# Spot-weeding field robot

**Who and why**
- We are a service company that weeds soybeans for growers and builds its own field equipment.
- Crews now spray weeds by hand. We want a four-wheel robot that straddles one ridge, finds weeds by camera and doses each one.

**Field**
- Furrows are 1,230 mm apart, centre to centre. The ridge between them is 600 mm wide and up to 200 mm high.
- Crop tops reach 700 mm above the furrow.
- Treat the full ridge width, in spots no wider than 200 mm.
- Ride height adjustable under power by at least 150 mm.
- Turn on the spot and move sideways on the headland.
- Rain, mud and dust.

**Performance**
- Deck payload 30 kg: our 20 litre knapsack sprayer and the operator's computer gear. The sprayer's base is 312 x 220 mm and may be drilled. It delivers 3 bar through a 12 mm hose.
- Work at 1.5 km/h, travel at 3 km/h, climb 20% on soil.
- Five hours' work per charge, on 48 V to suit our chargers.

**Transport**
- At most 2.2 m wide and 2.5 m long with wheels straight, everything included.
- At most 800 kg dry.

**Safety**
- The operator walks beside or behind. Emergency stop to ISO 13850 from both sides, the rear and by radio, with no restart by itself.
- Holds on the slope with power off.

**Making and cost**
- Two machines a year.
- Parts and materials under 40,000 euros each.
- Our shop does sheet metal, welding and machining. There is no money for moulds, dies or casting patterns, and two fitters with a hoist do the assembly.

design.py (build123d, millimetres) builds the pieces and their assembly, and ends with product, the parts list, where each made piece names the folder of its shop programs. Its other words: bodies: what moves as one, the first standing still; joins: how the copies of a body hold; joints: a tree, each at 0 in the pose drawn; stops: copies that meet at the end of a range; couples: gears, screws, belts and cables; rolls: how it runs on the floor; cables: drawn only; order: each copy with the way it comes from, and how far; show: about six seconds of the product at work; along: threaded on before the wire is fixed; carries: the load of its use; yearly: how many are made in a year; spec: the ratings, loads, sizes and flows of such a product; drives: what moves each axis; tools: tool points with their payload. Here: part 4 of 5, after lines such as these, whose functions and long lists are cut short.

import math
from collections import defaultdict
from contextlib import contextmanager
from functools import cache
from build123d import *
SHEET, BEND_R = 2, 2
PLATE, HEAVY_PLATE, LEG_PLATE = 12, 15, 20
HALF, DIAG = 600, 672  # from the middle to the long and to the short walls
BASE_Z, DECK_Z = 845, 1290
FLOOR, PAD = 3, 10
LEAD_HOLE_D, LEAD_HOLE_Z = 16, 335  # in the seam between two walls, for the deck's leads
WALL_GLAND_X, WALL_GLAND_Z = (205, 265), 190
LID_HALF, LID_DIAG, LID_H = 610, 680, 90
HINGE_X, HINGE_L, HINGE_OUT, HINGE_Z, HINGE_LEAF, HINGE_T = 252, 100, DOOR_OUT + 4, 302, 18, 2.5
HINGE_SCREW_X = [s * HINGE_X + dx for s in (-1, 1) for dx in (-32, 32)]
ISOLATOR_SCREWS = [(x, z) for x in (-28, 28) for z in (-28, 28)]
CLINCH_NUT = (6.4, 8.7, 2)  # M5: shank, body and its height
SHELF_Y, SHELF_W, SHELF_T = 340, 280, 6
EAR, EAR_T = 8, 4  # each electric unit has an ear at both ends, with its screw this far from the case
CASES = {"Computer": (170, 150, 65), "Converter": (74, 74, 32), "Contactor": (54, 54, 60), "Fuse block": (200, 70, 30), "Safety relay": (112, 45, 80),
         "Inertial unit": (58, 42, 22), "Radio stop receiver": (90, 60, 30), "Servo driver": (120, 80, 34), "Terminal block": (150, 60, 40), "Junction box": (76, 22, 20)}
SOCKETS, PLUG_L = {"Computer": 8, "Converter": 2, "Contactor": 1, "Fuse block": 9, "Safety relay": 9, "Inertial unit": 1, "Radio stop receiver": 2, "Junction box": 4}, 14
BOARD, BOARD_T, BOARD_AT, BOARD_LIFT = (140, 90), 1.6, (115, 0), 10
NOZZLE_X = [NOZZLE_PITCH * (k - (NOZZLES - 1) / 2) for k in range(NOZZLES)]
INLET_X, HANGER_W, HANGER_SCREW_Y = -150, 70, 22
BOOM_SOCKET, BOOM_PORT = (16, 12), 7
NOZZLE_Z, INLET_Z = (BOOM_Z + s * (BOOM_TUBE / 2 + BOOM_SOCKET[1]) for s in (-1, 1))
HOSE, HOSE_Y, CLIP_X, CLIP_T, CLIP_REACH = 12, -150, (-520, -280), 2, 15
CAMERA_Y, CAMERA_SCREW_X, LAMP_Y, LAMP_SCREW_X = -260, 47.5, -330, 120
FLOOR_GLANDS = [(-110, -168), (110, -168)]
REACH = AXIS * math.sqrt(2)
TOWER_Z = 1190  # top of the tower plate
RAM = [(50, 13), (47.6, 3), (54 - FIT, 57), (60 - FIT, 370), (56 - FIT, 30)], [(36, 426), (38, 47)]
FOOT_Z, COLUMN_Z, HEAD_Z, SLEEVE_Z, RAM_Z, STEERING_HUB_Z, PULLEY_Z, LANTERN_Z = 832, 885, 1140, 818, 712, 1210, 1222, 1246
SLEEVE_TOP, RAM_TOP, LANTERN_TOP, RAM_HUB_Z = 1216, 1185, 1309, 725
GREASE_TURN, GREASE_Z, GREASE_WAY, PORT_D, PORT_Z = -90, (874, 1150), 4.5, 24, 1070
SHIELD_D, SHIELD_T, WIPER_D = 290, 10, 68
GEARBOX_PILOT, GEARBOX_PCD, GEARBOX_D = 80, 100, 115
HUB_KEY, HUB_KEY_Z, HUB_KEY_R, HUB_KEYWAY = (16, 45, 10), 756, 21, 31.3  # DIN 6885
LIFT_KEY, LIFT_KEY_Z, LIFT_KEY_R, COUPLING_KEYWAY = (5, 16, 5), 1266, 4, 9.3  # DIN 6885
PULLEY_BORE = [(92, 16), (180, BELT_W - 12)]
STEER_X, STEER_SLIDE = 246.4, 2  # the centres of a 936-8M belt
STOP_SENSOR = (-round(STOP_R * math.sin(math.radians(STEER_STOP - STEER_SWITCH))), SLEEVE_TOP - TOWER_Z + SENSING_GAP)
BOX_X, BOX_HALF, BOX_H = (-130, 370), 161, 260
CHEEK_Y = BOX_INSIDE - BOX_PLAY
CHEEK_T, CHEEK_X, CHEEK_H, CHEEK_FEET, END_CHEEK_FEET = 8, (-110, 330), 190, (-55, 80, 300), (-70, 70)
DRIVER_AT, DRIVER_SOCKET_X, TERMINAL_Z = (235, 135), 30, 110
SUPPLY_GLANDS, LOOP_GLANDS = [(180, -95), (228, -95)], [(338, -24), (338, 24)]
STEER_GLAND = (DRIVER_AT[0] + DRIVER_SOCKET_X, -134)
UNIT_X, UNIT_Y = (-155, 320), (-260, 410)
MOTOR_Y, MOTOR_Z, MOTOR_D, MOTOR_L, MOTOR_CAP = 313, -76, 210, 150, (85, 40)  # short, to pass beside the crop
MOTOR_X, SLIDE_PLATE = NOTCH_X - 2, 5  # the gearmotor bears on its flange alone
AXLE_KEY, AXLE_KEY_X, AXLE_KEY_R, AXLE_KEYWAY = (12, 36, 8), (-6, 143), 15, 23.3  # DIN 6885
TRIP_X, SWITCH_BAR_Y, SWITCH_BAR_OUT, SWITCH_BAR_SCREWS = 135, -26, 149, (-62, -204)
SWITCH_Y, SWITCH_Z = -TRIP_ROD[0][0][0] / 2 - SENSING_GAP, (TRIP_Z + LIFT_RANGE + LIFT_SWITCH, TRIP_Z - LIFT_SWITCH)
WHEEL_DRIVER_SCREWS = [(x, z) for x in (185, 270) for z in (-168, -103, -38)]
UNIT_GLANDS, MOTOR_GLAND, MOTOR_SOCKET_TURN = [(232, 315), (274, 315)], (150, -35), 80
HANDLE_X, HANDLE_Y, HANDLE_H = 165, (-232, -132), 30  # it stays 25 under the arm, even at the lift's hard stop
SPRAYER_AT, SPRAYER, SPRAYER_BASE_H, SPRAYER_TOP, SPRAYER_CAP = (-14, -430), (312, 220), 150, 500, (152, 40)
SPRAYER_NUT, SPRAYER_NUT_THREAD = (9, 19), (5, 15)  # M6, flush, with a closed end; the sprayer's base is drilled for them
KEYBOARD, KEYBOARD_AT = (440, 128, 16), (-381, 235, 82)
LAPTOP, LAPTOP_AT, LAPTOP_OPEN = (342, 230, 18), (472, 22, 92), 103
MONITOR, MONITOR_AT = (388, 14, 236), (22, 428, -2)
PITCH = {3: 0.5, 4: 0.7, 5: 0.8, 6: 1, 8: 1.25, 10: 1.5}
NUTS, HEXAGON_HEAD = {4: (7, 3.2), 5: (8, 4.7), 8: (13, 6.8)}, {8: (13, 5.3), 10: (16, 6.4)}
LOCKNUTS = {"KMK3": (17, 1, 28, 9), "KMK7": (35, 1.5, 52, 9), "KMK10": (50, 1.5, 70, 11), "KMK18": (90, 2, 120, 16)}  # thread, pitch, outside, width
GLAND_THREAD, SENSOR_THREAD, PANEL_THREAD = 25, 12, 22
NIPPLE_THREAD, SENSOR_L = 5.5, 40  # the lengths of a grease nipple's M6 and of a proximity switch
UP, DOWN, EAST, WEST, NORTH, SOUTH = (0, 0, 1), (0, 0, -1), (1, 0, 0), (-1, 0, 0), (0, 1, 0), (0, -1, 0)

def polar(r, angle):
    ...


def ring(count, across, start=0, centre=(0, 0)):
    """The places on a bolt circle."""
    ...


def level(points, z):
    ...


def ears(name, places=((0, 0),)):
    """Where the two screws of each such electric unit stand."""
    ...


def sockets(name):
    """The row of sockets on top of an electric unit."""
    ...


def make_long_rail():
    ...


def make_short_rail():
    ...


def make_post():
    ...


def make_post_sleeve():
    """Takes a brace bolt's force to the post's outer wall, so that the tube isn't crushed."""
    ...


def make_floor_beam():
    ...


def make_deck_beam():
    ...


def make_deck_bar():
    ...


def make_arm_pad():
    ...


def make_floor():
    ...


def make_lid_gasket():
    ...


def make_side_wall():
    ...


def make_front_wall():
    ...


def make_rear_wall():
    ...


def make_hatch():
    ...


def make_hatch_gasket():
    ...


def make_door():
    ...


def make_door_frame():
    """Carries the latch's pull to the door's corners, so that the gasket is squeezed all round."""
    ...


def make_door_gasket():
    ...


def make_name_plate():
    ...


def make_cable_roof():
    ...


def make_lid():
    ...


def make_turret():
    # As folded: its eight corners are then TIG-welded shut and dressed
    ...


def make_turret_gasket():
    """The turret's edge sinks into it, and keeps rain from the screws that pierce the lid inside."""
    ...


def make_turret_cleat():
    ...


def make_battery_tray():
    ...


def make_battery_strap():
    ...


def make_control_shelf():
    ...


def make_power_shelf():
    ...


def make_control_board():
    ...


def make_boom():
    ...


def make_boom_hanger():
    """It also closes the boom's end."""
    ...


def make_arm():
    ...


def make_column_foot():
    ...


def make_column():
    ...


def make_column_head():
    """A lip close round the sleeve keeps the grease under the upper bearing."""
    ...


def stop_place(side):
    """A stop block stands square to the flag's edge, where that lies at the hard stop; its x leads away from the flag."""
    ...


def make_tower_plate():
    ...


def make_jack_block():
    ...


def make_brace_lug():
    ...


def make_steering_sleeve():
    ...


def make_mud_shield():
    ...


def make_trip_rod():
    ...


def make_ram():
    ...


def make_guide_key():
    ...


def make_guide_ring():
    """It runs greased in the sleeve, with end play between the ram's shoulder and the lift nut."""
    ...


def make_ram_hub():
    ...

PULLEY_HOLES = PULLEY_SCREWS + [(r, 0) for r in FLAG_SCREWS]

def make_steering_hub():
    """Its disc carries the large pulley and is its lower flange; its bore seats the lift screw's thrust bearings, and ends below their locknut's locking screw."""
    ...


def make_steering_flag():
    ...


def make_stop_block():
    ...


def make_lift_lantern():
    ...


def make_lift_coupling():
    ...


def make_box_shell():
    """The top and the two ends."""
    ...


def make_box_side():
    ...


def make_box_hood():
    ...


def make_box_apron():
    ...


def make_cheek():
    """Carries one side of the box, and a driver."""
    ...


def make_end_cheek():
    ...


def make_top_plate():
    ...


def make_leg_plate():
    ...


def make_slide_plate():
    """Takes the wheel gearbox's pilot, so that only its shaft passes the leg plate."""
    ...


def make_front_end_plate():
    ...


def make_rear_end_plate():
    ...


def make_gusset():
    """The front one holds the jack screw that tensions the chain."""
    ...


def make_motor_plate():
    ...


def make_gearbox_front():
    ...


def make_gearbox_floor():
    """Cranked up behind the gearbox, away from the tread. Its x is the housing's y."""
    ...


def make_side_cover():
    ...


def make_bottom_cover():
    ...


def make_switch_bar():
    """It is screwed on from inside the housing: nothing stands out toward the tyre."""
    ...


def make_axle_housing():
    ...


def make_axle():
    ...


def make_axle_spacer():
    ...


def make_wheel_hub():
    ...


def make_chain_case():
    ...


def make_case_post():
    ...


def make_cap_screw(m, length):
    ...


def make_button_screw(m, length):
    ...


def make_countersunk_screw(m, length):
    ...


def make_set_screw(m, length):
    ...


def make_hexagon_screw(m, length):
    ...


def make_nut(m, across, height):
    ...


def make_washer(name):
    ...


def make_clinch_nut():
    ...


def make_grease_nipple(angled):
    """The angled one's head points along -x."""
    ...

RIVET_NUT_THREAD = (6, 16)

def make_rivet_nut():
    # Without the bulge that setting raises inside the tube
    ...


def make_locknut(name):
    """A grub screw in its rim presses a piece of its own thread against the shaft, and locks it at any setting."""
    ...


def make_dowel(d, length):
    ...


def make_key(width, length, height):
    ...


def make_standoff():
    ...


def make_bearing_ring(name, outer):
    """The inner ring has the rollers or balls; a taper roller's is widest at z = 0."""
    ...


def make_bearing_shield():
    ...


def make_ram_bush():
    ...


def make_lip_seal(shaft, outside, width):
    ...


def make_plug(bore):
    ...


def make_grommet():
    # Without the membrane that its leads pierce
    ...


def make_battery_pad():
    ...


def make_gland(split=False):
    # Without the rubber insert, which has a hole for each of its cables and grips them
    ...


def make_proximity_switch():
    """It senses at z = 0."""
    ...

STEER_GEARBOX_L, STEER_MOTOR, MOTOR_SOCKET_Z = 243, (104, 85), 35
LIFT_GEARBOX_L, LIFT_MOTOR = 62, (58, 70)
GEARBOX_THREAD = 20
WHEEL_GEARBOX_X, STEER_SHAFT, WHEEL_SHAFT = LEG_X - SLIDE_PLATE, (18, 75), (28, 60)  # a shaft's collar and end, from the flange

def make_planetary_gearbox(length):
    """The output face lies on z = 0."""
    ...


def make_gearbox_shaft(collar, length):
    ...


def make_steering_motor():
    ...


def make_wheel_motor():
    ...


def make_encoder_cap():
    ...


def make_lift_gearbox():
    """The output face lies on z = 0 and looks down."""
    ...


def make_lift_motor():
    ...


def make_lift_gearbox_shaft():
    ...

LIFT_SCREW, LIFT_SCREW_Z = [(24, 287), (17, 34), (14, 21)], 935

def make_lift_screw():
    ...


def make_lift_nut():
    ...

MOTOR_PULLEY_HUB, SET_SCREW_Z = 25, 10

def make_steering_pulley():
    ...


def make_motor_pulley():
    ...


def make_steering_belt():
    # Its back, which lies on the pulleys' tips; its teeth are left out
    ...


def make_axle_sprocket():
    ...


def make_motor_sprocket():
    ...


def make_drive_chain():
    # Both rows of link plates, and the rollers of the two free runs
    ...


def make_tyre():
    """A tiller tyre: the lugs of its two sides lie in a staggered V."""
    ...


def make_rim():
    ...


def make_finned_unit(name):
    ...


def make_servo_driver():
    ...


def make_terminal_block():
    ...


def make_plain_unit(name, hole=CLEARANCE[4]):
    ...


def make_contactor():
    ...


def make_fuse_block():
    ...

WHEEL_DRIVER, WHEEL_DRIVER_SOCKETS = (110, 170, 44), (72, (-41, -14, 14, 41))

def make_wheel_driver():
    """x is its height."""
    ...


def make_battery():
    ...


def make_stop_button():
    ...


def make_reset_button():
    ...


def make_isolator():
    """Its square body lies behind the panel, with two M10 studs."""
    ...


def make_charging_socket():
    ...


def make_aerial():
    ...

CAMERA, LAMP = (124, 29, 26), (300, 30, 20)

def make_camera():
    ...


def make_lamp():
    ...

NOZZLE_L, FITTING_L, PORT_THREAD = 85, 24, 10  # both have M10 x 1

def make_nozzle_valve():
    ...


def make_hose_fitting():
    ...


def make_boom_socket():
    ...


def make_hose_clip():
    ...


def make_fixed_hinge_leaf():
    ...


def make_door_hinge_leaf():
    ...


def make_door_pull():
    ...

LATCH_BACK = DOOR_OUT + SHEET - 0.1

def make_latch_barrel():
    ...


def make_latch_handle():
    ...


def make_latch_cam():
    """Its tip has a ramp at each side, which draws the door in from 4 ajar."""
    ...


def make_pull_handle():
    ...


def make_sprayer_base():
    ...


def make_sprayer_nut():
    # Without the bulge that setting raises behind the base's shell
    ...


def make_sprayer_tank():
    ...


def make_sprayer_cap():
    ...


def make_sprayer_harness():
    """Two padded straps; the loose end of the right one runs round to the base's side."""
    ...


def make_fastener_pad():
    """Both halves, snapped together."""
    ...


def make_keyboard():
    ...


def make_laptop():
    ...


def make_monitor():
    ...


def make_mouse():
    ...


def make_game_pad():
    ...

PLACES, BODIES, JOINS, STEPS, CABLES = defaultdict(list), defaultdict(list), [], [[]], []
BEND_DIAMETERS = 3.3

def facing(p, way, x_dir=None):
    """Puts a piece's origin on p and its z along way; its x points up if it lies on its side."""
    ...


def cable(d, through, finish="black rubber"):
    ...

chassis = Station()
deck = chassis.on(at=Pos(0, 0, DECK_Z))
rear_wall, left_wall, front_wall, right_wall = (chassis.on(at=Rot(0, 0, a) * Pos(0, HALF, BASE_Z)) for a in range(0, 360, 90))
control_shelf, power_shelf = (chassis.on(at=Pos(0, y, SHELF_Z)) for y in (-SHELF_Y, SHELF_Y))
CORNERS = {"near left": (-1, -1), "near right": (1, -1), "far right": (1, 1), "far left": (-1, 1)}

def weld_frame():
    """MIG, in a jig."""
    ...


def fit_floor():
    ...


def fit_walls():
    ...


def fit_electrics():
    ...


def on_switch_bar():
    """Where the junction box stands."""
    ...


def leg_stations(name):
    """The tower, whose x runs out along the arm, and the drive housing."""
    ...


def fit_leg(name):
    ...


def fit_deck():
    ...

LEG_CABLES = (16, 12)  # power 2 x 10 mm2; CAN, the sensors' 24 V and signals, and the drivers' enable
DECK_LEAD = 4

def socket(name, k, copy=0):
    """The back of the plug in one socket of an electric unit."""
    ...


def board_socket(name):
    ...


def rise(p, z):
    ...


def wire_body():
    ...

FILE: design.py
def wire_boom():
    def through_floor(gland, shift, z, end, over, *via):
        x, y = FLOOR_GLANDS[gland][0] + shift[0], FLOOR_GLANDS[gland][1] + shift[1]
        return [(x, y, z), *level([(x, y), *via], over), *rise(end, over)[::-1]]

    camera, lamp = BASE_Z - FLOOR - CAMERA[2] / 2, BASE_Z - FLOOR - LAMP[2] / 2
    chassis.lead(10, (-CAMERA[0] / 2, CAMERA_Y, camera), (-110, CAMERA_Y, camera), (-110, -230, 775), *through_floor(0, (0, 0), 775, socket("Computer", 3), 1020))  # in conduit
    places, gap = sorted([(0, 0), *ring(6, 10, 15)], key=lambda p: p[1]), (BOARD_AT[0], -SHELF_Y + 20)
    chassis.lead(4, (LAMP[0] / 2, LAMP_Y, lamp), (180, LAMP_Y, lamp), (150, -220, 796), *through_floor(1, places[0], 796, board_socket("lamp"), 910, gap))
    for k, x in enumerate(NOZZLE_X, 1):
        coil, z = (x, 35, NOZZLE_Z - 18), 754 + 7 * k
        chassis.lead(4, *rise(coil, z), (x / 4 + 70, 55, z), *through_floor(1, places[k], z, board_socket(f"valve {k}"), 910 + 7 * k, gap))


def wire_deck():
    def over_edge(corner, t, shift, k, top=DECK_Z + 8):
        """Down behind a corner box, in through the seam of the walls, and to the computer."""
        tower, z = leg_stations(corner)[0], BASE_Z + LEAD_HOLE_Z
        way = [(LID_DIAG + 20, t, top), (LID_DIAG + 20, shift, z), (DIAG - 150, shift, z)]
        return [tower.point((r - REACH, y, z)) for r, y, z in way] + rise(socket("Computer", k), z - 10 * k)[::-1]

    on_deck = DECK_Z + DECK_LEAD / 2 + 0.2
    keyboard, monitor, pad, laptop = (PLACES[name][0] for name in ("Keyboard", "Monitor", "Game pad", "Laptop"))
    leave = lambda place, *points: [tuple((place * Pos(*p)).position) for p in points]
    chassis.lead(DECK_LEAD, *leave(keyboard, (66, KEYBOARD[1] / 2, 6), (66, 100, 4)), *over_edge("far left", -130, -3, 1))
    chassis.lead(DECK_LEAD, *leave(monitor, (-MONITOR[0] / 2, 0, 20), (-MONITOR[0] / 2 - 30, 0, 20)), (-245, 455, on_deck), (-320, 570, on_deck), *over_edge("far left", 112, 3, 2))
    chassis.lead(DECK_LEAD, *leave(pad, (0, 42, 12), (0, 75, 8)), (326, -343, on_deck), (318, -521, on_deck), *over_edge("near right", 110, 0, 5))
    skirt, low = LID_HALF + 6, DECK_Z - LID_H + 15
    chassis.lead(DECK_LEAD, *leave(laptop, (LAPTOP[0] / 2, -100, 8), (LAPTOP[0] / 2 + 15, -100, 8)), (skirt, 216, DECK_Z + 8), (skirt, 216, low), *over_edge("far right", -190, 0, 6, low))
    outlet, inlet, under = (SPRAYER_AT[0] - SPRAYER[0] / 2 - 18, SPRAYER_AT[1], DECK_Z + 14), (INLET_X, 0, INLET_Z + FITTING_L), BASE_Z - FLOOR - CLIP_T - HOSE / 2
    chassis.lead(HOSE, outlet, (-260, SPRAYER_AT[1], DECK_Z + 12), (-509, -393, DECK_Z + 7), (-655, -340, DECK_Z + 10), (-655, -340, 1000), (-655, HOSE_Y, under), (INLET_X, HOSE_Y, under),
                 *rise(inlet, under)[::-1], finish="#1490dc rubber")

def wire_box(name):
    (tower, _), (sx, sy), k = leg_stations(name), CORNERS[name], ("far left", "near left", "near right", "far right").index(name)
    wall, block = BASE_Z + WALL_GLAND_Z, BOX_X[1] - SHEET - CHEEK_T - CASES["Terminal block"][2]
    power_y, signal_y = (sy * y for y in WALL_GLAND_X[::-1])
    fuse, board = socket("Fuse block", 3 + k), board_socket(name)
    inside = ([*rise(fuse, 1055 - 20 * sy), (fuse[0] + sx * 70, fuse[1] - 55, 1055 - 20 * sy), (sx * 330, fuse[1] - 55, 1055 - 20 * sy), *[(sx * 330, power_y, 1075)] * (sy < 0), (sx * 480, power_y, wall)],
              [*rise(board, 985 + 8 * sy), (sx * 270, -190, 985 + 8 * sy), *[(sx * 270, signal_y, 993)] * (sy > 0), (sx * 480, signal_y, wall)])
    for d, way, y, out, gland, end, z in zip(LEG_CABLES, inside, (power_y, signal_y), (760, 790), SUPPLY_GLANDS, (-25, -58), (TERMINAL_Z + 8, TERMINAL_Z - 8)):
        box = [(*gland, wall), (*gland, TOWER_Z + z), (block - 40, end, TOWER_Z + z), (block, end, TOWER_Z + z)]
        chassis.lead(d, *way, (sx * (HALF + 58), y, wall), (sx * out, y + sy * 135, wall), *[tower.point(p) for p in box])

    def driver(side, x, z):
        """The steering driver is on side -1, the lift driver on side 1."""
        _, width, height = CASES["Servo driver"]
        return DRIVER_AT[0] + x * DRIVER_SOCKET_X, side * (CHEEK_Y - CHEEK_T - height / 2), TOWER_Z + DRIVER_AT[1] + z * (width / 2 + PLUG_L)

    for side in (-1, 1):
        tower.hop(8, (block + 20, side * 55, TOWER_Z + TERMINAL_Z + CASES["Terminal block"][1] / 2), driver(side, 1, 1), TOWER_Z + 225)
    ways = {-1: [(90, -133, 95), (150, -133, 55)], 1: [(-75, 60, 110), (-75, -100, 110), (0, -133, 110), (120, -133, 210)]}
    for side, way in ways.items():
        tail = tuple((stop_place(side) * Pos(STOP_SENSOR[0], 0, TOWER_Z + STOP_SENSOR[1] + SENSOR_L)).position)
        way = [(x, y, TOWER_Z + z) for x, y, z in way]
        tower.lead(4, *rise(tail, way[0][2]), *way, *rise(driver(-1, -1, side), way[-1][2])[::-1])
    tower.hop(5, (block + 20, 60, TOWER_Z + TERMINAL_Z - CASES["Terminal block"][1] / 2), driver(1, 1, -1), TOWER_Z + 50)  # the lift's end switches
    z = TOWER_Z - PLATE - STEER_GEARBOX_L - MOTOR_SOCKET_Z
    tower.lead(10, (STEER_X, 6 - STEER_MOTOR[0] / 2 - PLUG_L, z), (STEER_X, -110, z), (*STEER_GLAND, 1090), driver(-1, 1, -1))
    z, end = LANTERN_TOP + LIFT_GEARBOX_L + MOTOR_SOCKET_Z, driver(1, -1, 1)
    slack = tower.on(f"{name} sleeve").mark((LIFT_MOTOR[0] / 2 - 2 + PLUG_L, 0, z), EAST)
    cable(7, [slack, *tower.run([(270, -50, z), (270, 80, z), (*end[:2], z), end], 25)])


def wire_drive(name):
    tower, unit = leg_stations(name)
    middle = sum(x for x, _ in WHEEL_DRIVER_SCREWS) / len(WHEEL_DRIVER_SCREWS)
    driver = lambda k, end: (middle + WHEEL_DRIVER_SOCKETS[1][k], UNIT_Y[1] - PLATE - WHEEL_DRIVER[2] - PLUG_L, WHEEL_DRIVER_SCREWS[1][1] + end * WHEEL_DRIVER_SOCKETS[0])
    junction = [tuple((on_switch_bar() * Pos(x, y, z + PLUG_L)).position) for x, y, z in sockets("Junction box")]
    into_junction = lambda k, x, y: [(x, y, junction[k][2]), (TRIP_X, y, junction[k][2]), junction[k]]
    power, signal = driver(2, -1), driver(1, -1)
    ends = [(power[0], 200, power[2]), power], [(UNIT_GLANDS[1][0], 200, junction[2][2]), *into_junction(2, UNIT_GLANDS[1][0], -130)]
    for k, (d, top, (x, y), end) in enumerate(zip(LEG_CABLES, LOOP_GLANDS, UNIT_GLANDS, ends)):
        # The hanging loop gives the slack for steering and lift.
        front = UNIT_Y[1] + 28 + 18 * k
        upper = tower.run([(*top, TOWER_Z + TERMINAL_Z - CASES["Terminal block"][1] / 2), (*top, TOWER_Z - 60)], 0)
        loop = [(322 - 14 * k, front - 20, 40), (322 - 14 * k, front + 20, -60), (322 - 14 * k, front + 20, -220), (204 + 14 * k, front + 20, -220), (x - 26 * k, front - 10, 96), (x, y, 96)]
        cable(d, upper + unit.run([*loop, (x, y, -30), *end], BEND_DIAMETERS * d))
    unit.lead(8, signal, (signal[0], 250, signal[2]), *into_junction(1, signal[0], -110))
    for k, z in zip((3, 0), SWITCH_Z):
        unit.lead(4, (TRIP_X, SWITCH_Y - SENSOR_L, z), (TRIP_X, -90, z), *into_junction(k, TRIP_X, -90)[1:])
    motor = lambda r: tuple((facing((MOTOR_X, MOTOR_Y, MOTOR_Z), EAST) * Pos(*polar(r, MOTOR_SOCKET_TURN), 11 - MOTOR_L)).position)
    end = driver(0, 1)
    unit.lead(12, motor(MOTOR_D / 2 - 4 + PLUG_L), motor(MOTOR_D / 2 + 58), (-110, *MOTOR_GLAND), (end[0], *MOTOR_GLAND), (end[0], 280, end[2]), end)


def lay_cables():
    wire_body()
    wire_boom()
    wire_deck()
    for name in CORNERS:
        wire_box(name)
        wire_drive(name)


weld_frame()
fit_floor()
fit_walls()
for corner_name in CORNERS:
    fit_leg(corner_name)
fit_electrics()
fit_deck()
lay_cables()

if __name__ == "__main__":
    assembly = Compound(children=[
        *[place * make_long_rail() for place in PLACES["Long rail"]],  # Long rail
        *[place * make_short_rail() for place in PLACES["Short rail"]],  # Short rail
        *[place * make_post() for place in PLACES["Post"]],  # Post
        *[place * make_post_sleeve() for place in PLACES["Post sleeve"]],  # Post sleeve
        *[place * make_floor_beam() for place in PLACES["Floor beam"]],  # Floor beam
        *[place * make_deck_beam() for place in PLACES["Deck beam"]],  # Deck beam
        *[place * make_deck_bar() for place in PLACES["Deck bar"]],  # Deck bar
        *[place * make_arm_pad() for place in PLACES["Arm pad"]],  # Arm pad
        *[place * make_floor() for place in PLACES["Floor"]],  # Floor
        *[place * make_lid_gasket() for place in PLACES["Lid gasket"]],  # Lid gasket
        *[place * make_side_wall() for place in PLACES["Side wall"]],  # Side wall
        *[place * make_front_wall() for place in PLACES["Front wall"]],  # Front wall
        *[place * make_rear_wall() for place in PLACES["Rear wall"]],  # Rear wall
        *[place * make_hatch() for place in PLACES["Hatch"]],  # Hatch
        *[place * make_hatch_gasket() for place in PLACES["Hatch gasket"]],  # Hatch gasket
        *[place * make_door() for place in PLACES["Door"]],  # Door
        *[place * make_door_frame() for place in PLACES["Door frame"]],  # Door frame
        *[place * make_door_gasket() for place in PLACES["Door gasket"]],  # Door gasket
        *[place * make_name_plate() for place in PLACES["Name plate"]],  # Name plate
        *[place * make_cable_roof() for place in PLACES["Cable roof"]],  # Cable roof
        *[place * make_lid() for place in PLACES["Lid"]],  # Lid
        *[place * make_turret() for place in PLACES["Turret"]],  # Turret
        *[place * make_turret_gasket() for place in PLACES["Turret gasket"]],  # Turret gasket
        *[place * make_turret_cleat() for place in PLACES["Turret cleat"]],  # Turret cleat
        *[place * make_battery_tray() for place in PLACES["Battery tray"]],  # Battery tray
        *[place * make_battery_strap() for place in PLACES["Battery strap"]],  # Battery strap
        *[place * make_control_shelf() for place in PLACES["Control shelf"]],  # Control shelf
        *[place * make_power_shelf() for place in PLACES["Power shelf"]],  # Power shelf
        *[place * make_control_board() for place in PLACES["Control board"]],  # Control board
        *[place * make_boom() for place in PLACES["Boom"]],  # Boom
        *[place * make_boom_hanger() for place in PLACES["Boom hanger"]],  # Boom hanger
        *[place * make_arm() for place in PLACES["Arm"]],  # Arm
        *[place * make_column_foot() for place in PLACES["Column foot"]],  # Column foot
        *[place * make_column() for place in PLACES["Column"]],  # Column
        *[place * make_column_head() for place in PLACES["Column head"]],  # Column head
        *[place * make_tower_plate() for place in PLACES["Tower plate"]],  # Tower plate
        *[place * make_jack_block() for place in PLACES["Jack block"]],  # Jack block
        *[place * make_brace_lug() for place in PLACES["Brace lug"]],  # Brace lug
        *[place * make_steering_sleeve() for place in PLACES["Steering sleeve"]],  # Steering sleeve
        *[place * make_mud_shield() for place in PLACES["Mud shield"]],  # Mud shield
        *[place * make_trip_rod() for place in PLACES["Trip rod"]],  # Trip rod
        *[place * make_ram() for place in PLACES["Ram"]],  # Ram
        *[place * make_guide_key() for place in PLACES["Guide key"]],  # Guide key
        *[place * make_guide_ring() for place in PLACES["Guide ring"]],  # Guide ring
        *[place * make_ram_hub() for place in PLACES["Ram hub"]],  # Ram hub
        *[place * make_steering_hub() for place in PLACES["Steering hub"]],  # Steering hub
        *[place * make_steering_flag() for place in PLACES["Steering flag"]],  # Steering flag
        *[place * make_stop_block() for place in PLACES["Stop block"]],  # Stop block
        *[place * make_lift_lantern() for place in PLACES["Lift lantern"]],  # Lift lantern
        *[place * make_lift_coupling() for place in PLACES["Lift coupling"]],  # Lift coupling
        *[place * make_box_shell() for place in PLACES["Box shell"]],  # Box shell
        *[place * make_box_side() for place in PLACES["Box side"]],  # Box side
        *[place * make_box_hood() for place in PLACES["Box hood"]],  # Box hood
        *[place * make_box_apron() for place in PLACES["Box apron"]],  # Box apron
        *[place * make_cheek() for place in PLACES["Cheek"]],  # Cheek
        *[place * make_end_cheek() for place in PLACES["End cheek"]],  # End cheek
        *[place * make_top_plate() for place in PLACES["Top plate"]],  # Top plate
        *[place * make_leg_plate() for place in PLACES["Leg plate"]],  # Leg plate
        *[place * make_slide_plate() for place in PLACES["Slide plate"]],  # Slide plate
        *[place * make_front_end_plate() for place in PLACES["Front end plate"]],  # Front end plate
        *[place * make_rear_end_plate() for place in PLACES["Rear end plate"]],  # Rear end plate
        *[place * make_gusset() for place in PLACES["Gusset"]],  # Gusset
        *[place * make_motor_plate() for place in PLACES["Motor plate"]],  # Motor plate
        *[place * make_gearbox_front() for place in PLACES["Gearbox front"]],  # Gearbox front
        *[place * make_gearbox_floor() for place in PLACES["Gearbox floor"]],  # Gearbox floor
        *[place * make_side_cover() for place in PLACES["Side cover"]],  # Side cover
        *[place * make_bottom_cover() for place in PLACES["Bottom cover"]],  # Bottom cover
        *[place * make_switch_bar() for place in PLACES["Switch bar"]],  # Switch bar
        *[place * make_axle_housing() for place in PLACES["Axle housing"]],  # Axle housing
        *[place * make_axle() for place in PLACES["Axle"]],  # Axle
        *[place * make_axle_spacer() for place in PLACES["Axle spacer"]],  # Axle spacer
        *[place * make_wheel_hub() for place in PLACES["Wheel hub"]],  # Wheel hub
        *[place * make_chain_case() for place in PLACES["Chain case"]],  # Chain case
        *[place * make_case_post() for place in PLACES["Case post"]],  # Case post
        *[place * make_rivet_nut() for place in PLACES["Rivet nut"]],  # Rivet nut
        *[place * make_clinch_nut() for place in PLACES["Clinch nut"]],  # Clinch nut
        *[place * make_camera() for place in PLACES["Camera"]],  # Camera
        *[place * make_lamp() for place in PLACES["Lamp"]],  # Lamp
        *[place * make_gland() for place in PLACES["Cable gland"]],  # Cable gland
        *[place * make_gland(True) for place in PLACES["Split gland"]],  # Split gland
        *[place * make_nut(GLAND_THREAD, 30, 4) for place in PLACES["Gland nut"]],  # Gland nut
        *[place * make_hose_clip() for place in PLACES["Hose clip"]],  # Hose clip
        *[place * make_boom_socket() for place in PLACES["Boom socket"]],  # Boom socket
        *[place * make_nozzle_valve() for place in PLACES["Nozzle valve"]],  # Nozzle valve
        *[place * make_hose_fitting() for place in PLACES["Hose fitting"]],  # Hose fitting
        *[place * make_stop_button() for place in PLACES["Stop button"]],  # Stop button
        *[place * make_reset_button() for place in PLACES["Reset button"]],  # Reset button
        *[place * make_nut(PANEL_THREAD, 27, 5) for place in PLACES["Panel nut"]],  # Panel nut
        *[place * make_isolator() for place in PLACES["Isolator"]],  # Isolator
        *[place * make_charging_socket() for place in PLACES["Charging socket"]],  # Charging socket
        *[place * make_fixed_hinge_leaf() for place in PLACES["Fixed hinge leaf"]],  # Fixed hinge leaf
        *[place * make_door_hinge_leaf() for place in PLACES["Door hinge leaf"]],  # Door hinge leaf
        *[place * make_door_pull() for place in PLACES["Door pull"]],  # Door pull
        *[place * make_latch_barrel() for place in PLACES["Latch barrel"]],  # Latch barrel
        *[place * make_latch_handle() for place in PLACES["Latch handle"]],  # Latch handle
        *[place * make_latch_cam() for place in PLACES["Latch cam"]],  # Latch cam
        *[place * make_grommet() for place in PLACES["Grommet"]],  # Grommet
        *[place * make_bearing_ring("32920", True) for place in PLACES["Bearing 32920 outer ring"]],  # Bearing 32920 outer ring
        *[place * make_bearing_ring("32920", False) for place in PLACES["Bearing 32920 inner ring"]],  # Bearing 32920 inner ring
        *[place * make_lip_seal(110, 140, 12) for place in PLACES["Column seal"]],  # Column seal
        *[place * make_bearing_shield() for place in PLACES["Bearing shield"]],  # Bearing shield
        *[place * make_grease_nipple(False) for place in PLACES["Grease nipple"]],  # Grease nipple
        *[place * make_grease_nipple(True) for place in PLACES["Angled grease nipple"]],  # Angled grease nipple
        *[place * make_plug(PORT_D) for place in PLACES["Port plug"]],  # Port plug
        *[place * make_proximity_switch() for place in PLACES["Proximity switch"]],  # Proximity switch
        *[place * make_nut(SENSOR_THREAD, 18, 6) for place in PLACES["Sensor nut"]],  # Sensor nut
        *[place * make_servo_driver() for place in PLACES["Servo driver"]],  # Servo driver
        *[place * make_terminal_block() for place in PLACES["Terminal block"]],  # Terminal block
        *[place * make_lip_seal(60, WIPER_D, 7) for place in PLACES["Ram wiper"]],  # Ram wiper
        *[place * make_ram_bush() for place in PLACES["Ram bush"]],  # Ram bush
        *[place * make_plug(RAM[1][0][0]) for place in PLACES["Ram plug"]],  # Ram plug
        *[place * make_lift_screw() for place in PLACES["Lift screw"]],  # Lift screw
        *[place * make_lift_nut() for place in PLACES["Lift nut"]],  # Lift nut
        *[place * make_bearing_ring("32919", True) for place in PLACES["Bearing 32919 outer ring"]],  # Bearing 32919 outer ring
        *[place * make_bearing_ring("32919", False) for place in PLACES["Bearing 32919 inner ring"]],  # Bearing 32919 inner ring
        *[place * make_bearing_ring("7203", True) for place in PLACES["Bearing 7203 outer ring"]],  # Bearing 7203 outer ring
        *[place * make_bearing_ring("7203", False) for place in PLACES["Bearing 7203 inner ring"]],  # Bearing 7203 inner ring
        *[place * make_lift_motor() for place in PLACES["Lift motor"]],  # Lift motor
        *[place * make_lift_gearbox() for place in PLACES["Lift gearbox"]],  # Lift gearbox
        *[place * make_lift_gearbox_shaft() for place in PLACES["Lift gearbox shaft"]],  # Lift gearbox shaft
        *[place * make_steering_motor() for place in PLACES["Steering motor"]],  # Steering motor
        *[place * make_planetary_gearbox(STEER_GEARBOX_L) for place in PLACES["Steering gearbox"]],  # Steering gearbox
        *[place * make_gearbox_shaft(*STEER_SHAFT) for place in PLACES["Steering gearbox shaft"]],  # Steering gearbox shaft
        *[place * make_motor_pulley() for place in PLACES["Motor pulley"]],  # Motor pulley
        *[place * make_steering_pulley() for place in PLACES["Steering pulley"]],  # Steering pulley
        *[place * make_steering_belt() for place in PLACES["Steering belt"]],  # Steering belt
        *[place * make_wheel_driver() for place in PLACES["Wheel driver"]],  # Wheel driver
        *[place * make_pull_handle() for place in PLACES["Pull handle"]],  # Pull handle
        *[place * make_bearing_ring("32009", True) for place in PLACES["Bearing 32009 outer ring"]],  # Bearing 32009 outer ring
        *[place * make_bearing_ring("32009", False) for place in PLACES["Bearing 32009 inner ring"]],  # Bearing 32009 inner ring
        *[place * make_lip_seal(55, 75, 8) for place in PLACES["Axle seal"]],  # Axle seal
        *[place * make_axle_sprocket() for place in PLACES["Axle sprocket"]],  # Axle sprocket
        *[place * make_wheel_motor() for place in PLACES["Wheel motor"]],  # Wheel motor
        *[place * make_encoder_cap() for place in PLACES["Encoder cap"]],  # Encoder cap
        *[place * make_planetary_gearbox(WHEEL_GEARBOX_X - MOTOR_X) for place in PLACES["Wheel gearbox"]],  # Wheel gearbox
        *[place * make_gearbox_shaft(*WHEEL_SHAFT) for place in PLACES["Wheel gearbox shaft"]],  # Wheel gearbox shaft
        *[place * make_motor_sprocket() for place in PLACES["Motor sprocket"]],  # Motor sprocket
        *[place * make_drive_chain() for place in PLACES["Drive chain"]],  # Drive chain
        *[place * make_tyre() for place in PLACES["Tyre"]],  # Tyre
        *[place * make_rim() for place in PLACES["Rim"]],  # Rim
        *[place * make_battery() for place in PLACES["Battery"]],  # Battery
        *[place * make_battery_pad() for place in PLACES["Battery pad"]],  # Battery pad
        *[place * make_finned_unit("Computer") for place in PLACES["Computer"]],  # Computer
        *[place * make_standoff() for place in PLACES["Standoff"]],  # Standoff
        *[place * make_contactor() for place in PLACES["Contactor"]],  # Contactor
        *[place * make_fuse_block() for place in PLACES["Fuse block"]],  # Fuse block
        *[place * make_finned_unit("Converter") for place in PLACES["Converter"]],  # Converter
        *[place * make_plain_unit("Safety relay") for place in PLACES["Safety relay"]],  # Safety relay
        *[place * make_plain_unit("Junction box") for place in PLACES["Junction box"]],  # Junction box
        *[place * make_plain_unit("Inertial unit", 4) for place in PLACES["Inertial unit"]],  # Inertial unit
        *[place * make_plain_unit("Radio stop receiver", 4) for place in PLACES["Radio stop receiver"]],  # Radio stop receiver
        *[place * make_aerial() for place in PLACES["Aerial"]],  # Aerial
        *[place * make_sprayer_base() for place in PLACES["Sprayer base"]],  # Sprayer base
        *[place * make_sprayer_nut() for place in PLACES["Sprayer nut"]],  # Sprayer nut
        *[place * make_sprayer_tank() for place in PLACES["Sprayer tank"]],  # Sprayer tank
        *[place * make_sprayer_cap() for place in PLACES["Sprayer cap"]],  # Sprayer cap
        *[place * make_sprayer_harness() for place in PLACES["Sprayer harness"]],  # Sprayer harness
        *[place * make_keyboard() for place in PLACES["Keyboard"]],  # Keyboard
        *[place * make_laptop() for place in PLACES["Laptop"]],  # Laptop
        *[place * make_monitor() for place in PLACES["Monitor"]],  # Monitor
        *[place * make_mouse() for place in PLACES["Mouse"]],  # Mouse
        *[place * make_game_pad() for place in PLACES["Game pad"]],  # Game pad
        *[place * make_fastener_pad() for place in PLACES["Fastener pad"]],  # Fastener pad
        *[place * make_button_screw(4, 8) for place in PLACES["Button screw M4x8"]],  # Button screw M4x8
        *[place * make_button_screw(4, 10) for place in PLACES["Button screw M4x10"]],  # Button screw M4x10
        *[place * make_button_screw(5, 10) for place in PLACES["Button screw M5x10"]],  # Button screw M5x10
        *[place * make_button_screw(5, 16) for place in PLACES["Button screw M5x16"]],  # Button screw M5x16
        *[place * make_button_screw(5, 20) for place in PLACES["Button screw M5x20"]],  # Button screw M5x20
        *[place * make_button_screw(6, 25) for place in PLACES["Button screw M6x25"]],  # Button screw M6x25
        *[place * make_button_screw(6, 35) for place in PLACES["Button screw M6x35"]],  # Button screw M6x35
        *[place * make_button_screw(8, 20) for place in PLACES["Button screw M8x20"]],  # Button screw M8x20
        *[place * make_button_screw(8, 30) for place in PLACES["Button screw M8x30"]],  # Button screw M8x30
        *[place * make_button_screw(10, 20) for place in PLACES["Button screw M10x20"]],  # Button screw M10x20
        *[place * make_cap_screw(3, 6) for place in PLACES["Cap screw M3x6"]],  # Cap screw M3x6
        *[place * make_cap_screw(4, 10) for place in PLACES["Cap screw M4x10"]],  # Cap screw M4x10
        *[place * make_cap_screw(4, 20) for place in PLACES["Cap screw M4x20"]],  # Cap screw M4x20
        *[place * make_cap_screw(5, 16) for place in PLACES["Cap screw M5x16"]],  # Cap screw M5x16
        *[place * make_cap_screw(5, 20) for place in PLACES["Cap screw M5x20"]],  # Cap screw M5x20
        *[place * make_cap_screw(6, 16) for place in PLACES["Cap screw M6x16"]],  # Cap screw M6x16
        *[place * make_cap_screw(6, 25) for place in PLACES["Cap screw M6x25"]],  # Cap screw M6x25
        *[place * make_cap_screw(6, 35) for place in PLACES["Cap screw M6x35"]],  # Cap screw M6x35
        *[place * make_cap_screw(6, 40) for place in PLACES["Cap screw M6x40"]],  # Cap screw M6x40
        *[place * make_cap_screw(6, 70) for place in PLACES["Cap screw M6x70"]],  # Cap screw M6x70
        *[place * make_cap_screw(8, 20) for place in PLACES["Cap screw M8x20"]],  # Cap screw M8x20
        *[place * make_cap_screw(8, 25) for place in PLACES["Cap screw M8x25"]],  # Cap screw M8x25
        *[place * make_cap_screw(8, 30) for place in PLACES["Cap screw M8x30"]],  # Cap screw M8x30
        *[place * make_cap_screw(8, 50) for place in PLACES["Cap screw M8x50"]],  # Cap screw M8x50
        *[place * make_cap_screw(10, 20) for place in PLACES["Cap screw M10x20"]],  # Cap screw M10x20
        *[place * make_cap_screw(10, 30) for place in PLACES["Cap screw M10x30"]],  # Cap screw M10x30
        *[place * make_countersunk_screw(6, 20) for place in PLACES["Countersunk screw M6x20"]],  # Countersunk screw M6x20
        *[place * make_hexagon_screw(8, 30) for place in PLACES["Hexagon screw M8x30"]],  # Hexagon screw M8x30
        *[place * make_hexagon_screw(8, 100) for place in PLACES["Hexagon screw M8x100"]],  # Hexagon screw M8x100
        *[place * make_hexagon_screw(10, 45) for place in PLACES["Hexagon screw M10x45"]],  # Hexagon screw M10x45
        *[place * make_dowel(6, 24) for place in PLACES["Dowel 6x24"]],  # Dowel 6x24
        *[place * make_dowel(8, 20) for place in PLACES["Dowel 8x20"]],  # Dowel 8x20
        *[place * make_key(*LIFT_KEY) for place in PLACES["Key 5x5x16"]],  # Key 5x5x16
        *[place * make_key(*AXLE_KEY) for place in PLACES["Key 12x8x36"]],  # Key 12x8x36
        *[place * make_key(*HUB_KEY) for place in PLACES["Key 16x10x45"]],  # Key 16x10x45
        *[place * make_locknut("KMK3") for place in PLACES["Locknut KMK3"]],  # Locknut KMK3
        *[place * make_locknut("KMK7") for place in PLACES["Locknut KMK7"]],  # Locknut KMK7
        *[place * make_locknut("KMK10") for place in PLACES["Locknut KMK10"]],  # Locknut KMK10
        *[place * make_locknut("KMK18") for place in PLACES["Locknut KMK18"]],  # Locknut KMK18
        *[place * make_nut(4, *NUTS[4]) for place in PLACES["Nut M4"]],  # Nut M4
        *[place * make_nut(5, *NUTS[5]) for place in PLACES["Nut M5"]],  # Nut M5
        *[place * make_nut(8, *NUTS[8]) for place in PLACES["Nut M8"]],  # Nut M8
        *[place * make_washer("Washer M8") for place in PLACES["Washer M8"]],  # Washer M8
        *[place * make_washer("Washer M10") for place in PLACES["Washer M10"]],  # Washer M10
        *[place * make_washer("Sealing washer") for place in PLACES["Sealing washer"]],  # Sealing washer
        *[place * make_washer("Lid spacer") for place in PLACES["Lid spacer"]],  # Lid spacer
        *[place * make_set_screw(4, 6) for place in PLACES["Set screw M4x6"]],  # Set screw M4x6
        *[place * make_set_screw(6, 10) for place in PLACES["Set screw M6x10"]],  # Set screw M6x10
    ])

# ================================================================ The product
AL_PLATE, AL_SHEET, MILD_STEEL, SS304, C45 = "aluminium 6061-T6", "aluminium 5052-H32", "mild steel S235", "stainless steel 304", "steel C45"
WHITE, STONE, GREY, BLUE, BLACK = "#f4f6f6 paint", "#cfcec6 paint", "#aeb2c0 paint", "#1490dc plastic", "#1c1e24 plastic"
BRIGHT, STAINLESS, ZINC = "aluminium", "stainless steel", "zinc steel"
MADE = {
    "Long rail": (MILD_STEEL, GREY),
    "Short rail": (MILD_STEEL, GREY),
    "Post": (MILD_STEEL, GREY),
    "Post sleeve": (SS304, STAINLESS),
    "Floor beam": (MILD_STEEL, GREY),
    "Deck beam": (MILD_STEEL, GREY),
    "Deck bar": (MILD_STEEL, GREY),
    "Arm pad": (MILD_STEEL, GREY),
    "Floor": (AL_SHEET, GREY),
    "Lid gasket": ("foam", "black rubber"),
    "Side wall": (AL_SHEET, STONE),
    "Front wall": (AL_SHEET, STONE),
    "Rear wall": (AL_SHEET, STONE),
    "Hatch": (AL_SHEET, STONE),
    "Hatch gasket": ("foam", "black rubber"),
    "Door": (AL_SHEET, STONE),
    "Door frame": (AL_PLATE, BRIGHT),
    "Door gasket": ("foam", "black rubber"),
    "Name plate": ("acrylic", "white plastic"),
    "Cable roof": (AL_SHEET, STONE),
    "Lid": (AL_SHEET, WHITE),
    "Turret": (AL_SHEET, WHITE),
    "Turret gasket": ("foam", "#e4e6e6 rubber"),
    "Turret cleat": (SS304, STAINLESS),
    "Battery tray": (AL_SHEET, BRIGHT),
    "Battery strap": (SS304, STAINLESS),
    "Control shelf": (AL_PLATE, BRIGHT),
    "Power shelf": (AL_PLATE, BRIGHT),
    "Control board": ("FR4", "green plastic"),
    "Boom": (SS304, STAINLESS),
    "Boom hanger": (SS304, STAINLESS),
    "Arm": (AL_PLATE, GREY),
    "Column foot": (AL_PLATE, BRIGHT),
    "Column": (AL_PLATE, "#6f9498 paint"),
    "Column head": (AL_PLATE, BRIGHT),
    "Tower plate": (AL_PLATE, BRIGHT),
    "Jack block": (AL_PLATE, BRIGHT),
    "Brace lug": (AL_PLATE, WHITE),
    "Steering sleeve": (AL_PLATE, BRIGHT),
    "Mud shield": (AL_PLATE, "#26282e paint"),
    "Trip rod": (C45, ZINC),
    "Ram": (C45, "chrome"),
    "Guide key": ("phosphor bronze", "bronze"),
    "Guide ring": ("acetal (POM)", "white plastic"),
    "Ram hub": ("aluminium 7075-T6", BRIGHT),
    "Steering hub": (AL_PLATE, BRIGHT),
    "Steering flag": (MILD_STEEL, ZINC),
    "Stop block": (AL_PLATE, BRIGHT),
    "Lift lantern": (AL_PLATE, BRIGHT),
    "Lift coupling": (C45, ZINC),
    "Box shell": (AL_SHEET, WHITE),
    "Box side": (AL_SHEET, WHITE),
    "Box hood": (AL_SHEET, WHITE),
    "Box apron": (AL_SHEET, WHITE),
    "Cheek": (AL_PLATE, BRIGHT),
    "End cheek": (AL_PLATE, BRIGHT),
    "Top plate": (AL_PLATE, GREY),
    "Leg plate": (AL_PLATE, GREY),
    "Slide plate": (AL_PLATE, BRIGHT),
    "Front end plate": (AL_PLATE, GREY),
    "Rear end plate": (AL_PLATE, GREY),
    "Gusset": (AL_PLATE, GREY),
    "Motor plate": (AL_PLATE, GREY),
    "Gearbox front": (AL_PLATE, GREY),
    "Gearbox floor": (AL_SHEET, GREY),
    "Side cover": (AL_SHEET, GREY),
    "Bottom cover": (AL_SHEET, GREY),
    "Switch bar": (AL_PLATE, BRIGHT),
    "Axle housing": (AL_PLATE, BRIGHT),
    "Axle": (C45, ZINC),
    "Axle spacer": (C45, ZINC),
    "Wheel hub": (C45, ZINC),
    "Chain case": (AL_SHEET, GREY),
    "Case post": (AL_PLATE, BRIGHT),
}


def thread(male, d, pitch, start, end):
    return {"male": male, "d": d, "pitch": pitch, "from": start, "to": end}


def tapped_holes(m, spots, way, depth):
    return [thread(False, m, PITCH[m], p, tuple(Vector(p) + Vector(way) * depth)) for p in spots]


def bought(name, finish, grams, threads=(), material="steel", **more):
    return {"bought": name, "finish": finish, "material": material, "grams": grams, **({"threads": list(threads)} if threads else {}), **more}


OVERHUNG = "output on taper rollers for 4 kN radial at 60 mm from the flange"
STEER_GEARMOTOR = f"brushless servo motor 48 V 200 W with planetary gearbox 64:1, brake, absolute encoder, {OVERHUNG}"
LIFT_GEARMOTOR = "brushless servo motor 48 V 150 W with planetary gearbox 16:1, absolute encoder"
WHEEL_GEARMOTOR = f"brushless servo motor 48 V 750 W, at most 190 long, with planetary gearbox 32:1, brake with hand release, encoder, {OVERHUNG}"
LEAD_SCREW, WHEEL = "lead screw Tr24x5 with machined end and flanged bronze nut", "wheel: 6.00-12 lug tyre on a steel rim"
SPRAYER_UNIT, HINGE, LATCH = "battery knapsack sprayer 20 l, 3 bar, with pressure switch", "adjustable torque hinge 100 x 50, 4 N m", "quarter-turn T-handle latch with detent"
BEARING_KINDS = {"32920": ("taper roller bearing", 1150), "32919": ("taper roller bearing", 880), "7203": ("angular contact ball bearing", 66), "32009": ("taper roller bearing", 340)}
SCREW_STANDARDS = {"Cap": "ISO4762", "Button": "ISO7380", "Countersunk": "ISO10642", "Hexagon": "ISO4017", "Set": "ISO4026"}
GEARBOX_HOLES = tapped_holes(10, level(ring(4, GEARBOX_PCD, 45), 0), DOWN, GEARBOX_THREAD)
PANEL_BARREL, LATCH_BARREL = ([thread(True, PANEL_THREAD, 1.5, (0, 0, 0), (0, 0, -length))] for length in (11, LATCH_BACK))
GLAND_BARREL, NIPPLE_BARREL = [thread(True, GLAND_THREAD, 1.5, (0, 0, 0), (0, 0, -11))], [thread(True, 6, 1, (0, 0, 0), (0, 0, -NIPPLE_THREAD))]
BOUGHT = {
    **{name: {"bought": f"{SCREW_STANDARDS[name.split()[0]]} {name.split()[-1]}", "finish": STAINLESS} for name in PLACES if " screw M" in name},
    **{f"Nut M{m}": {"bought": f"ISO4032 M{m}", "finish": STAINLESS} for m in NUTS},
    "Sensor nut": {"bought": "ISO4035 M12x1", "finish": STAINLESS},
    **{f"Washer M{m}": {"bought": f"ISO7089 M{m}", "finish": STAINLESS} for m in (8, 10)},
    "Sealing washer": bought("sealing washer M6 x 16, stainless, faced with EPDM", STAINLESS, 2, material="stainless steel"),
    "Clinch nut": bought("self-clinching nut M5 for aluminium sheet", STAINLESS, 1, tapped_holes(5, [(0, 0, -0.9)], UP, CLINCH_NUT[2] + 0.9), "stainless steel"),
    "Lid spacer": bought("thick washer DIN 7349 M5", STAINLESS, 2.4, material="stainless steel"),
    "Rivet nut": bought("rivet nut M5, flush head, closed end", ZINC, 3, tapped_holes(5, [(0, 0, -RIVET_NUT_THREAD[0])], DOWN, RIVET_NUT_THREAD[1] - RIVET_NUT_THREAD[0])),
    **{name: {"bought": f"ISO2338 {name.split()[1]}"} for name in PLACES if name.startswith("Dowel")},
    **{f"Key {w}x{h}x{length}": bought(f"parallel key DIN 6885 A {w}x{h}x{length}", "steel", round(w * h * length * 0.007)) for w, length, h in (LIFT_KEY, AXLE_KEY, HUB_KEY)},
    **{f"Locknut {name}": bought(f"bearing locknut {name}, with its own locking screw", ZINC, round((outside**2 - d**2) * width * 0.0056), [thread(False, d, pitch, (0, 0, 0), (0, 0, width))])
       for name, (d, pitch, outside, width) in LOCKNUTS.items()},
    **{f"Bearing {name} {side} ring": bought(f"{kind} {name}", "steel", grams / 2) for name, (kind, grams) in BEARING_KINDS.items() for side in ("inner", "outer")},
    "Column seal": bought("rotary shaft seal 110x140x12", "black rubber", 110, material="rubber NBR"),
    "Axle seal": bought("rotary shaft seal 55x75x8", "black rubber", 30, material="rubber NBR"),
    "Bearing shield": bought("Nilos sealing ring for a taper roller bearing of 95 x 130", ZINC, 24),
    "Grease nipple": bought("grease nipple DIN 71412 A M6", ZINC, 3, NIPPLE_BARREL),
    "Angled grease nipple": bought("grease nipple DIN 71412 C M6", ZINC, 8, NIPPLE_BARREL),
    "Port plug": bought("ribbed rubber plug for a bore of 24", "#6f9498 rubber", 4, material="rubber EPDM"),
    "Ram bush": bought("wrapped bush 60x65x40, bronze lined with PTFE", "bronze", 155, material="bronze"),
    "Ram wiper": bought("rod wiper seal 60x68x7", "black rubber", 12, material="rubber NBR"),
    "Ram plug": bought("ribbed rubber plug for a bore of 36", "black rubber", 7, material="rubber EPDM"),
    "Grommet": bought("membrane grommet for a hole of 16", "black rubber", 1, material="rubber EPDM"),
    "Battery pad": bought("self-adhesive EPDM foam strip 30 x 3", "black rubber", 5, material="foam"),
    "Cable gland": bought("cable gland M25x1.5, with an insert for its cables", BLACK, 18, GLAND_BARREL, "PA6"),
    "Split gland": bought("split cable gland M25x1.5, for a lead with its plugs on", BLACK, 20, GLAND_BARREL, "PA6"),
    "Gland nut": bought("gland nut M25x1.5", BLACK, 3, [thread(False, GLAND_THREAD, 1.5, (0, 0, 0), (0, 0, 4))], "PA6"),
    "Panel nut": bought("panel nut M22x1.5", ZINC, 9, [thread(False, PANEL_THREAD, 1.5, (0, 0, 0), (0, 0, 5))]),
    "Standoff": bought("hexagon standoff M3x10, male and female", "brass", 2, [thread(True, 3, 0.5, (0, 0, 0), (0, 0, -6)), *tapped_holes(3, [(0, 0, BOARD_LIFT)], DOWN, 7)], "brass"),
    "Proximity switch": bought("inductive proximity sensor M12x1, 24 V, range 4 mm", "chrome", 25, [thread(True, SENSOR_THREAD, 1, (0, 0, 0), (0, 0, SENSOR_L - 8))], "brass"),
    "Steering motor": bought(STEER_GEARMOTOR, "#30323c paint", 2000, material="aluminium"),
    "Steering gearbox": bought(STEER_GEARMOTOR, "#c4c7d0 paint", 7000, GEARBOX_HOLES),
    "Steering gearbox shaft": bought(STEER_GEARMOTOR, "steel", 600),
    "Lift motor": bought(LIFT_GEARMOTOR, "black paint", 800, material="aluminium"),
    "Lift gearbox": bought(LIFT_GEARMOTOR, BRIGHT, 900),
    "Lift gearbox shaft": bought(LIFT_GEARMOTOR, "steel", 85),
    "Wheel motor": bought(WHEEL_GEARMOTOR, "#16181c paint", 9000, material="aluminium"),
    "Encoder cap": bought(WHEEL_GEARMOTOR, BRIGHT, 400, material="aluminium"),

    "Wheel gearbox": bought(WHEEL_GEARMOTOR, BRIGHT, 6000, GEARBOX_HOLES),
    "Wheel gearbox shaft": bought(WHEEL_GEARMOTOR, "steel", 560),
    "Lift screw": bought(LEAD_SCREW, "steel", 900, [thread(True, 17, 1, (0, 0, LANTERN_Z - LIFT_SCREW_Z + 10), (0, 0, LANTERN_Z - LIFT_SCREW_Z - 1))]),
    "Lift nut": bought(LEAD_SCREW, "bronze", 460, material="bronze"),
    "Motor pulley": bought("timing pulley HTD 26-8M-30, bore 25 with keyway", "blackened steel", 900, tapped_holes(6, [(-22, 0, SET_SCREW_Z)], EAST, 9.5)),
    "Steering pulley": bought("timing pulley HTD 80-8M-30, bore 92, with five M8 in its web", BRIGHT, 1350, tapped_holes(8, level(PULLEY_HOLES, 0), UP, PULLEY_BORE[0][1]), "aluminium"),
    "Steering belt": bought("timing belt 936-8M-30, high-torque grade", "black rubber", 165, material="rubber"),
    "Axle sprocket": bought("chain sprocket 08B-1, 45 teeth, bore 40 with keyway", "blackened steel", 2150),
    "Motor sprocket": bought("chain sprocket 08B-1, 15 teeth, bore 25 with keyway", "blackened steel", 330, tapped_holes(6, [(-22.5, 0, SET_SCREW_Z - 2)], EAST, 10)),
    "Drive chain": bought("roller chain 08B-1, 106 links", "steel", 930),
    "Tyre": bought(WHEEL, "#34342f rubber", 8000, material="rubber"),
    "Rim": bought(WHEEL, GREY, 4500),
    "Servo driver": bought("brushless servo driver 48 V 15 A, CAN, brake output, IP65", "black paint", 380, material="aluminium"),
    "Wheel driver": bought("brushless servo driver 48 V 40 A, CAN, brake output, IP65", "black paint", 950,
                           tapped_holes(5, [(z - WHEEL_DRIVER_SCREWS[1][1], s * (WHEEL_DRIVER_SCREWS[3][0] - WHEEL_DRIVER_SCREWS[0][0]) / 2, 0) for s in (-1, 1) for _, z in WHEEL_DRIVER_SCREWS[:3]], UP, 10), "aluminium"),
    "Battery": bought("LiFePO4 battery pack 48 V 60 Ah with BMS protection, thermistors, 150 A main fuse and fused charge port", "#2a4c8c plastic", 30000, material="ABS"),
    "Computer": bought("fanless vision computer 12 V 60 W", "#3a3d44 paint", 1800, material="aluminium"),
    "Converter": bought("DC-DC converter, 48 V in, set to 24 V or 12 V, 120 W", BRIGHT, 300, material="aluminium"),
    "Contactor": bought("DC contactor 48 V 200 A with precharge and mirror contact, coil 24 V", BLACK, 430, material="PA6"),
    "Fuse block": bought("fuse block 80 V, with minus bar: 4 x 50 A and 2 x 10 A", BLACK, 450, material="PA6"),
    "Terminal block": bought("terminal block 80 V 63 A, 13 ways, two of them fused 15 A", "#8a8e96 plastic", 240, material="PA6"),
    "Safety relay": bought("safety relay 24 V, two channels, monitored manual reset, feedback loop", "yellow plastic", 260, material="PC"),
    "Junction box": bought("sensor junction box 24 V, four M12 sockets, IP67", BLACK, 70, material="PA6"),
    "Inertial unit": bought("inertial sensor 5 V, USB", "orange paint", 60, tapped_holes(4, level(ears("Inertial unit"), 0), UP, EAR_T), "aluminium"),
    "Radio stop receiver": bought("radio stop receiver 24 V", "#3a3d44 paint", 200, tapped_holes(4, level(ears("Radio stop receiver"), 0), UP, EAR_T), "aluminium"),
    "Stop button": bought("emergency stop button 22 mm, two contacts", "red plastic", 60, PANEL_BARREL, "PC"),
    "Reset button": bought("push button 22 mm, 24 V, IP66", BLUE, 40, PANEL_BARREL, "PC"),
    "Isolator": bought("battery isolator switch 48 V 150 A, with M10 studs", "red plastic", 260, tapped_holes(5, level(ISOLATOR_SCREWS, -SHEET), DOWN, 12), "PA6"),
    "Charging socket": bought("charging socket 60 V 20 A, with cap", BLACK, 40, PANEL_BARREL, "PA6"),
    "Aerial": bought("whip aerial 2.4 GHz, panel mount", BLACK, 60, PANEL_BARREL, "ABS"),
    "Camera": bought("depth camera 5 V, USB", BRIGHT, 120, tapped_holes(4, level([(-CAMERA_SCREW_X, 0), (CAMERA_SCREW_X, 0)], 0), DOWN, 8), "aluminium"),
    "Lamp": bought("LED bar lamp 24 V 10 W", BRIGHT, 240, tapped_holes(4, level([(-LAMP_SCREW_X, 0), (LAMP_SCREW_X, 0)], 0), DOWN, 8), "aluminium"),
    "Nozzle valve": bought("solenoid valve 24 V 6 W with a 10 degree spot nozzle", STAINLESS, 260, [thread(True, 10, 1, (0, 0, 0), (0, 0, PORT_THREAD))], "stainless steel"),
    "Hose fitting": bought("push-in fitting for 12 mm hose, M10x1", STAINLESS, 35, [thread(True, 10, 1, (0, 0, 0), (0, 0, -PORT_THREAD))], "stainless steel"),
    "Boom socket": bought("weld-on socket M10x1", STAINLESS, 12, [thread(False, 10, 1, (0, 0, 0), (0, 0, BOOM_SOCKET[1]))], SS304),
    "Hose clip": bought("lined P-clip 12 mm", STAINLESS, 8, material="stainless steel"),
    "Fixed hinge leaf": bought(HINGE, STONE, 60, material="stainless steel"),
    "Door hinge leaf": bought(HINGE, STONE, 50, material="stainless steel"),
    "Door pull": bought("door pull, 64 centres", STONE, 60, tapped_holes(4, [(x - HINGE_X, 0, 0) for x in HINGE_SCREW_X[2:]], NORTH, 8), "aluminium"),
    "Latch barrel": bought(LATCH, "chrome", 40, LATCH_BARREL, "zinc"),
    "Latch handle": bought(LATCH, WHITE, 150, tapped_holes(4, [(0, 0, -LATCH_BACK - 2.1)], UP, 10), "zinc"),
    "Latch cam": bought("ramped cam 38 mm for a quarter-turn latch", ZINC, 14),
    "Pull handle": bought("pull handle, 100 centres, with brass inserts", "white plastic", 60, tapped_holes(5, [(y - sum(HANDLE_Y) / 2, 0, 0) for y in HANDLE_Y], UP, 12), "PA6"),
    "Sprayer base": bought(SPRAYER_UNIT, "#0f6cc4 plastic", 3600, material="PP"),
    "Sprayer nut": bought("rivet nut M6 for plastic, flush head, closed end", STAINLESS, 5,
                          tapped_holes(6, [(0, 0, -SPRAYER_NUT_THREAD[0])], DOWN, SPRAYER_NUT_THREAD[1] - SPRAYER_NUT_THREAD[0]), "stainless steel"),
    "Sprayer tank": bought(SPRAYER_UNIT, "#eef2f2 plastic", 1400, [thread(True, SPRAYER_CAP[0] - 12, 4, (0, 0, SPRAYER_TOP + 25), (0, 0, SPRAYER_TOP + 2))], "HDPE"),
    "Sprayer cap": bought(SPRAYER_UNIT, BLUE, 110, [thread(False, SPRAYER_CAP[0] - 12, 4, (0, 0, 0), (0, 0, 23))], "PP"),
    "Sprayer harness": bought(SPRAYER_UNIT, BLACK, 200, material="fabric"),
    "Keyboard": bought("USB keyboard", "#232a3a plastic", 500, material="ABS"),
    "Laptop": bought("laptop computer, 15 inch", "#2f3d58 plastic", 1700, material="ABS"),
    "Monitor": bought("USB monitor, 17 inch, on its foot", BLACK, 1600, material="ABS"),
    "Mouse": bought("wireless mouse", BLACK, 80, material="ABS"),
    "Game pad": bought("USB game pad", "#2a3038 plastic", 220, material="ABS"),
    "Fastener pad": bought("reclosable polyamide mushroom-head fastener pad 50 x 25, both halves self-adhesive, holds 50 N", BLACK, 5, material="PA6"),
}
PIECES = {**{name: {"folder": name.lower().replace(" ", "_"), "material": material, "finish": finish} for name, (material, finish) in MADE.items()}, **BOUGHT}


def all_legs(axis, values):
    return {f"{name} {axis}": value for name, value in zip(CORNERS, values)}
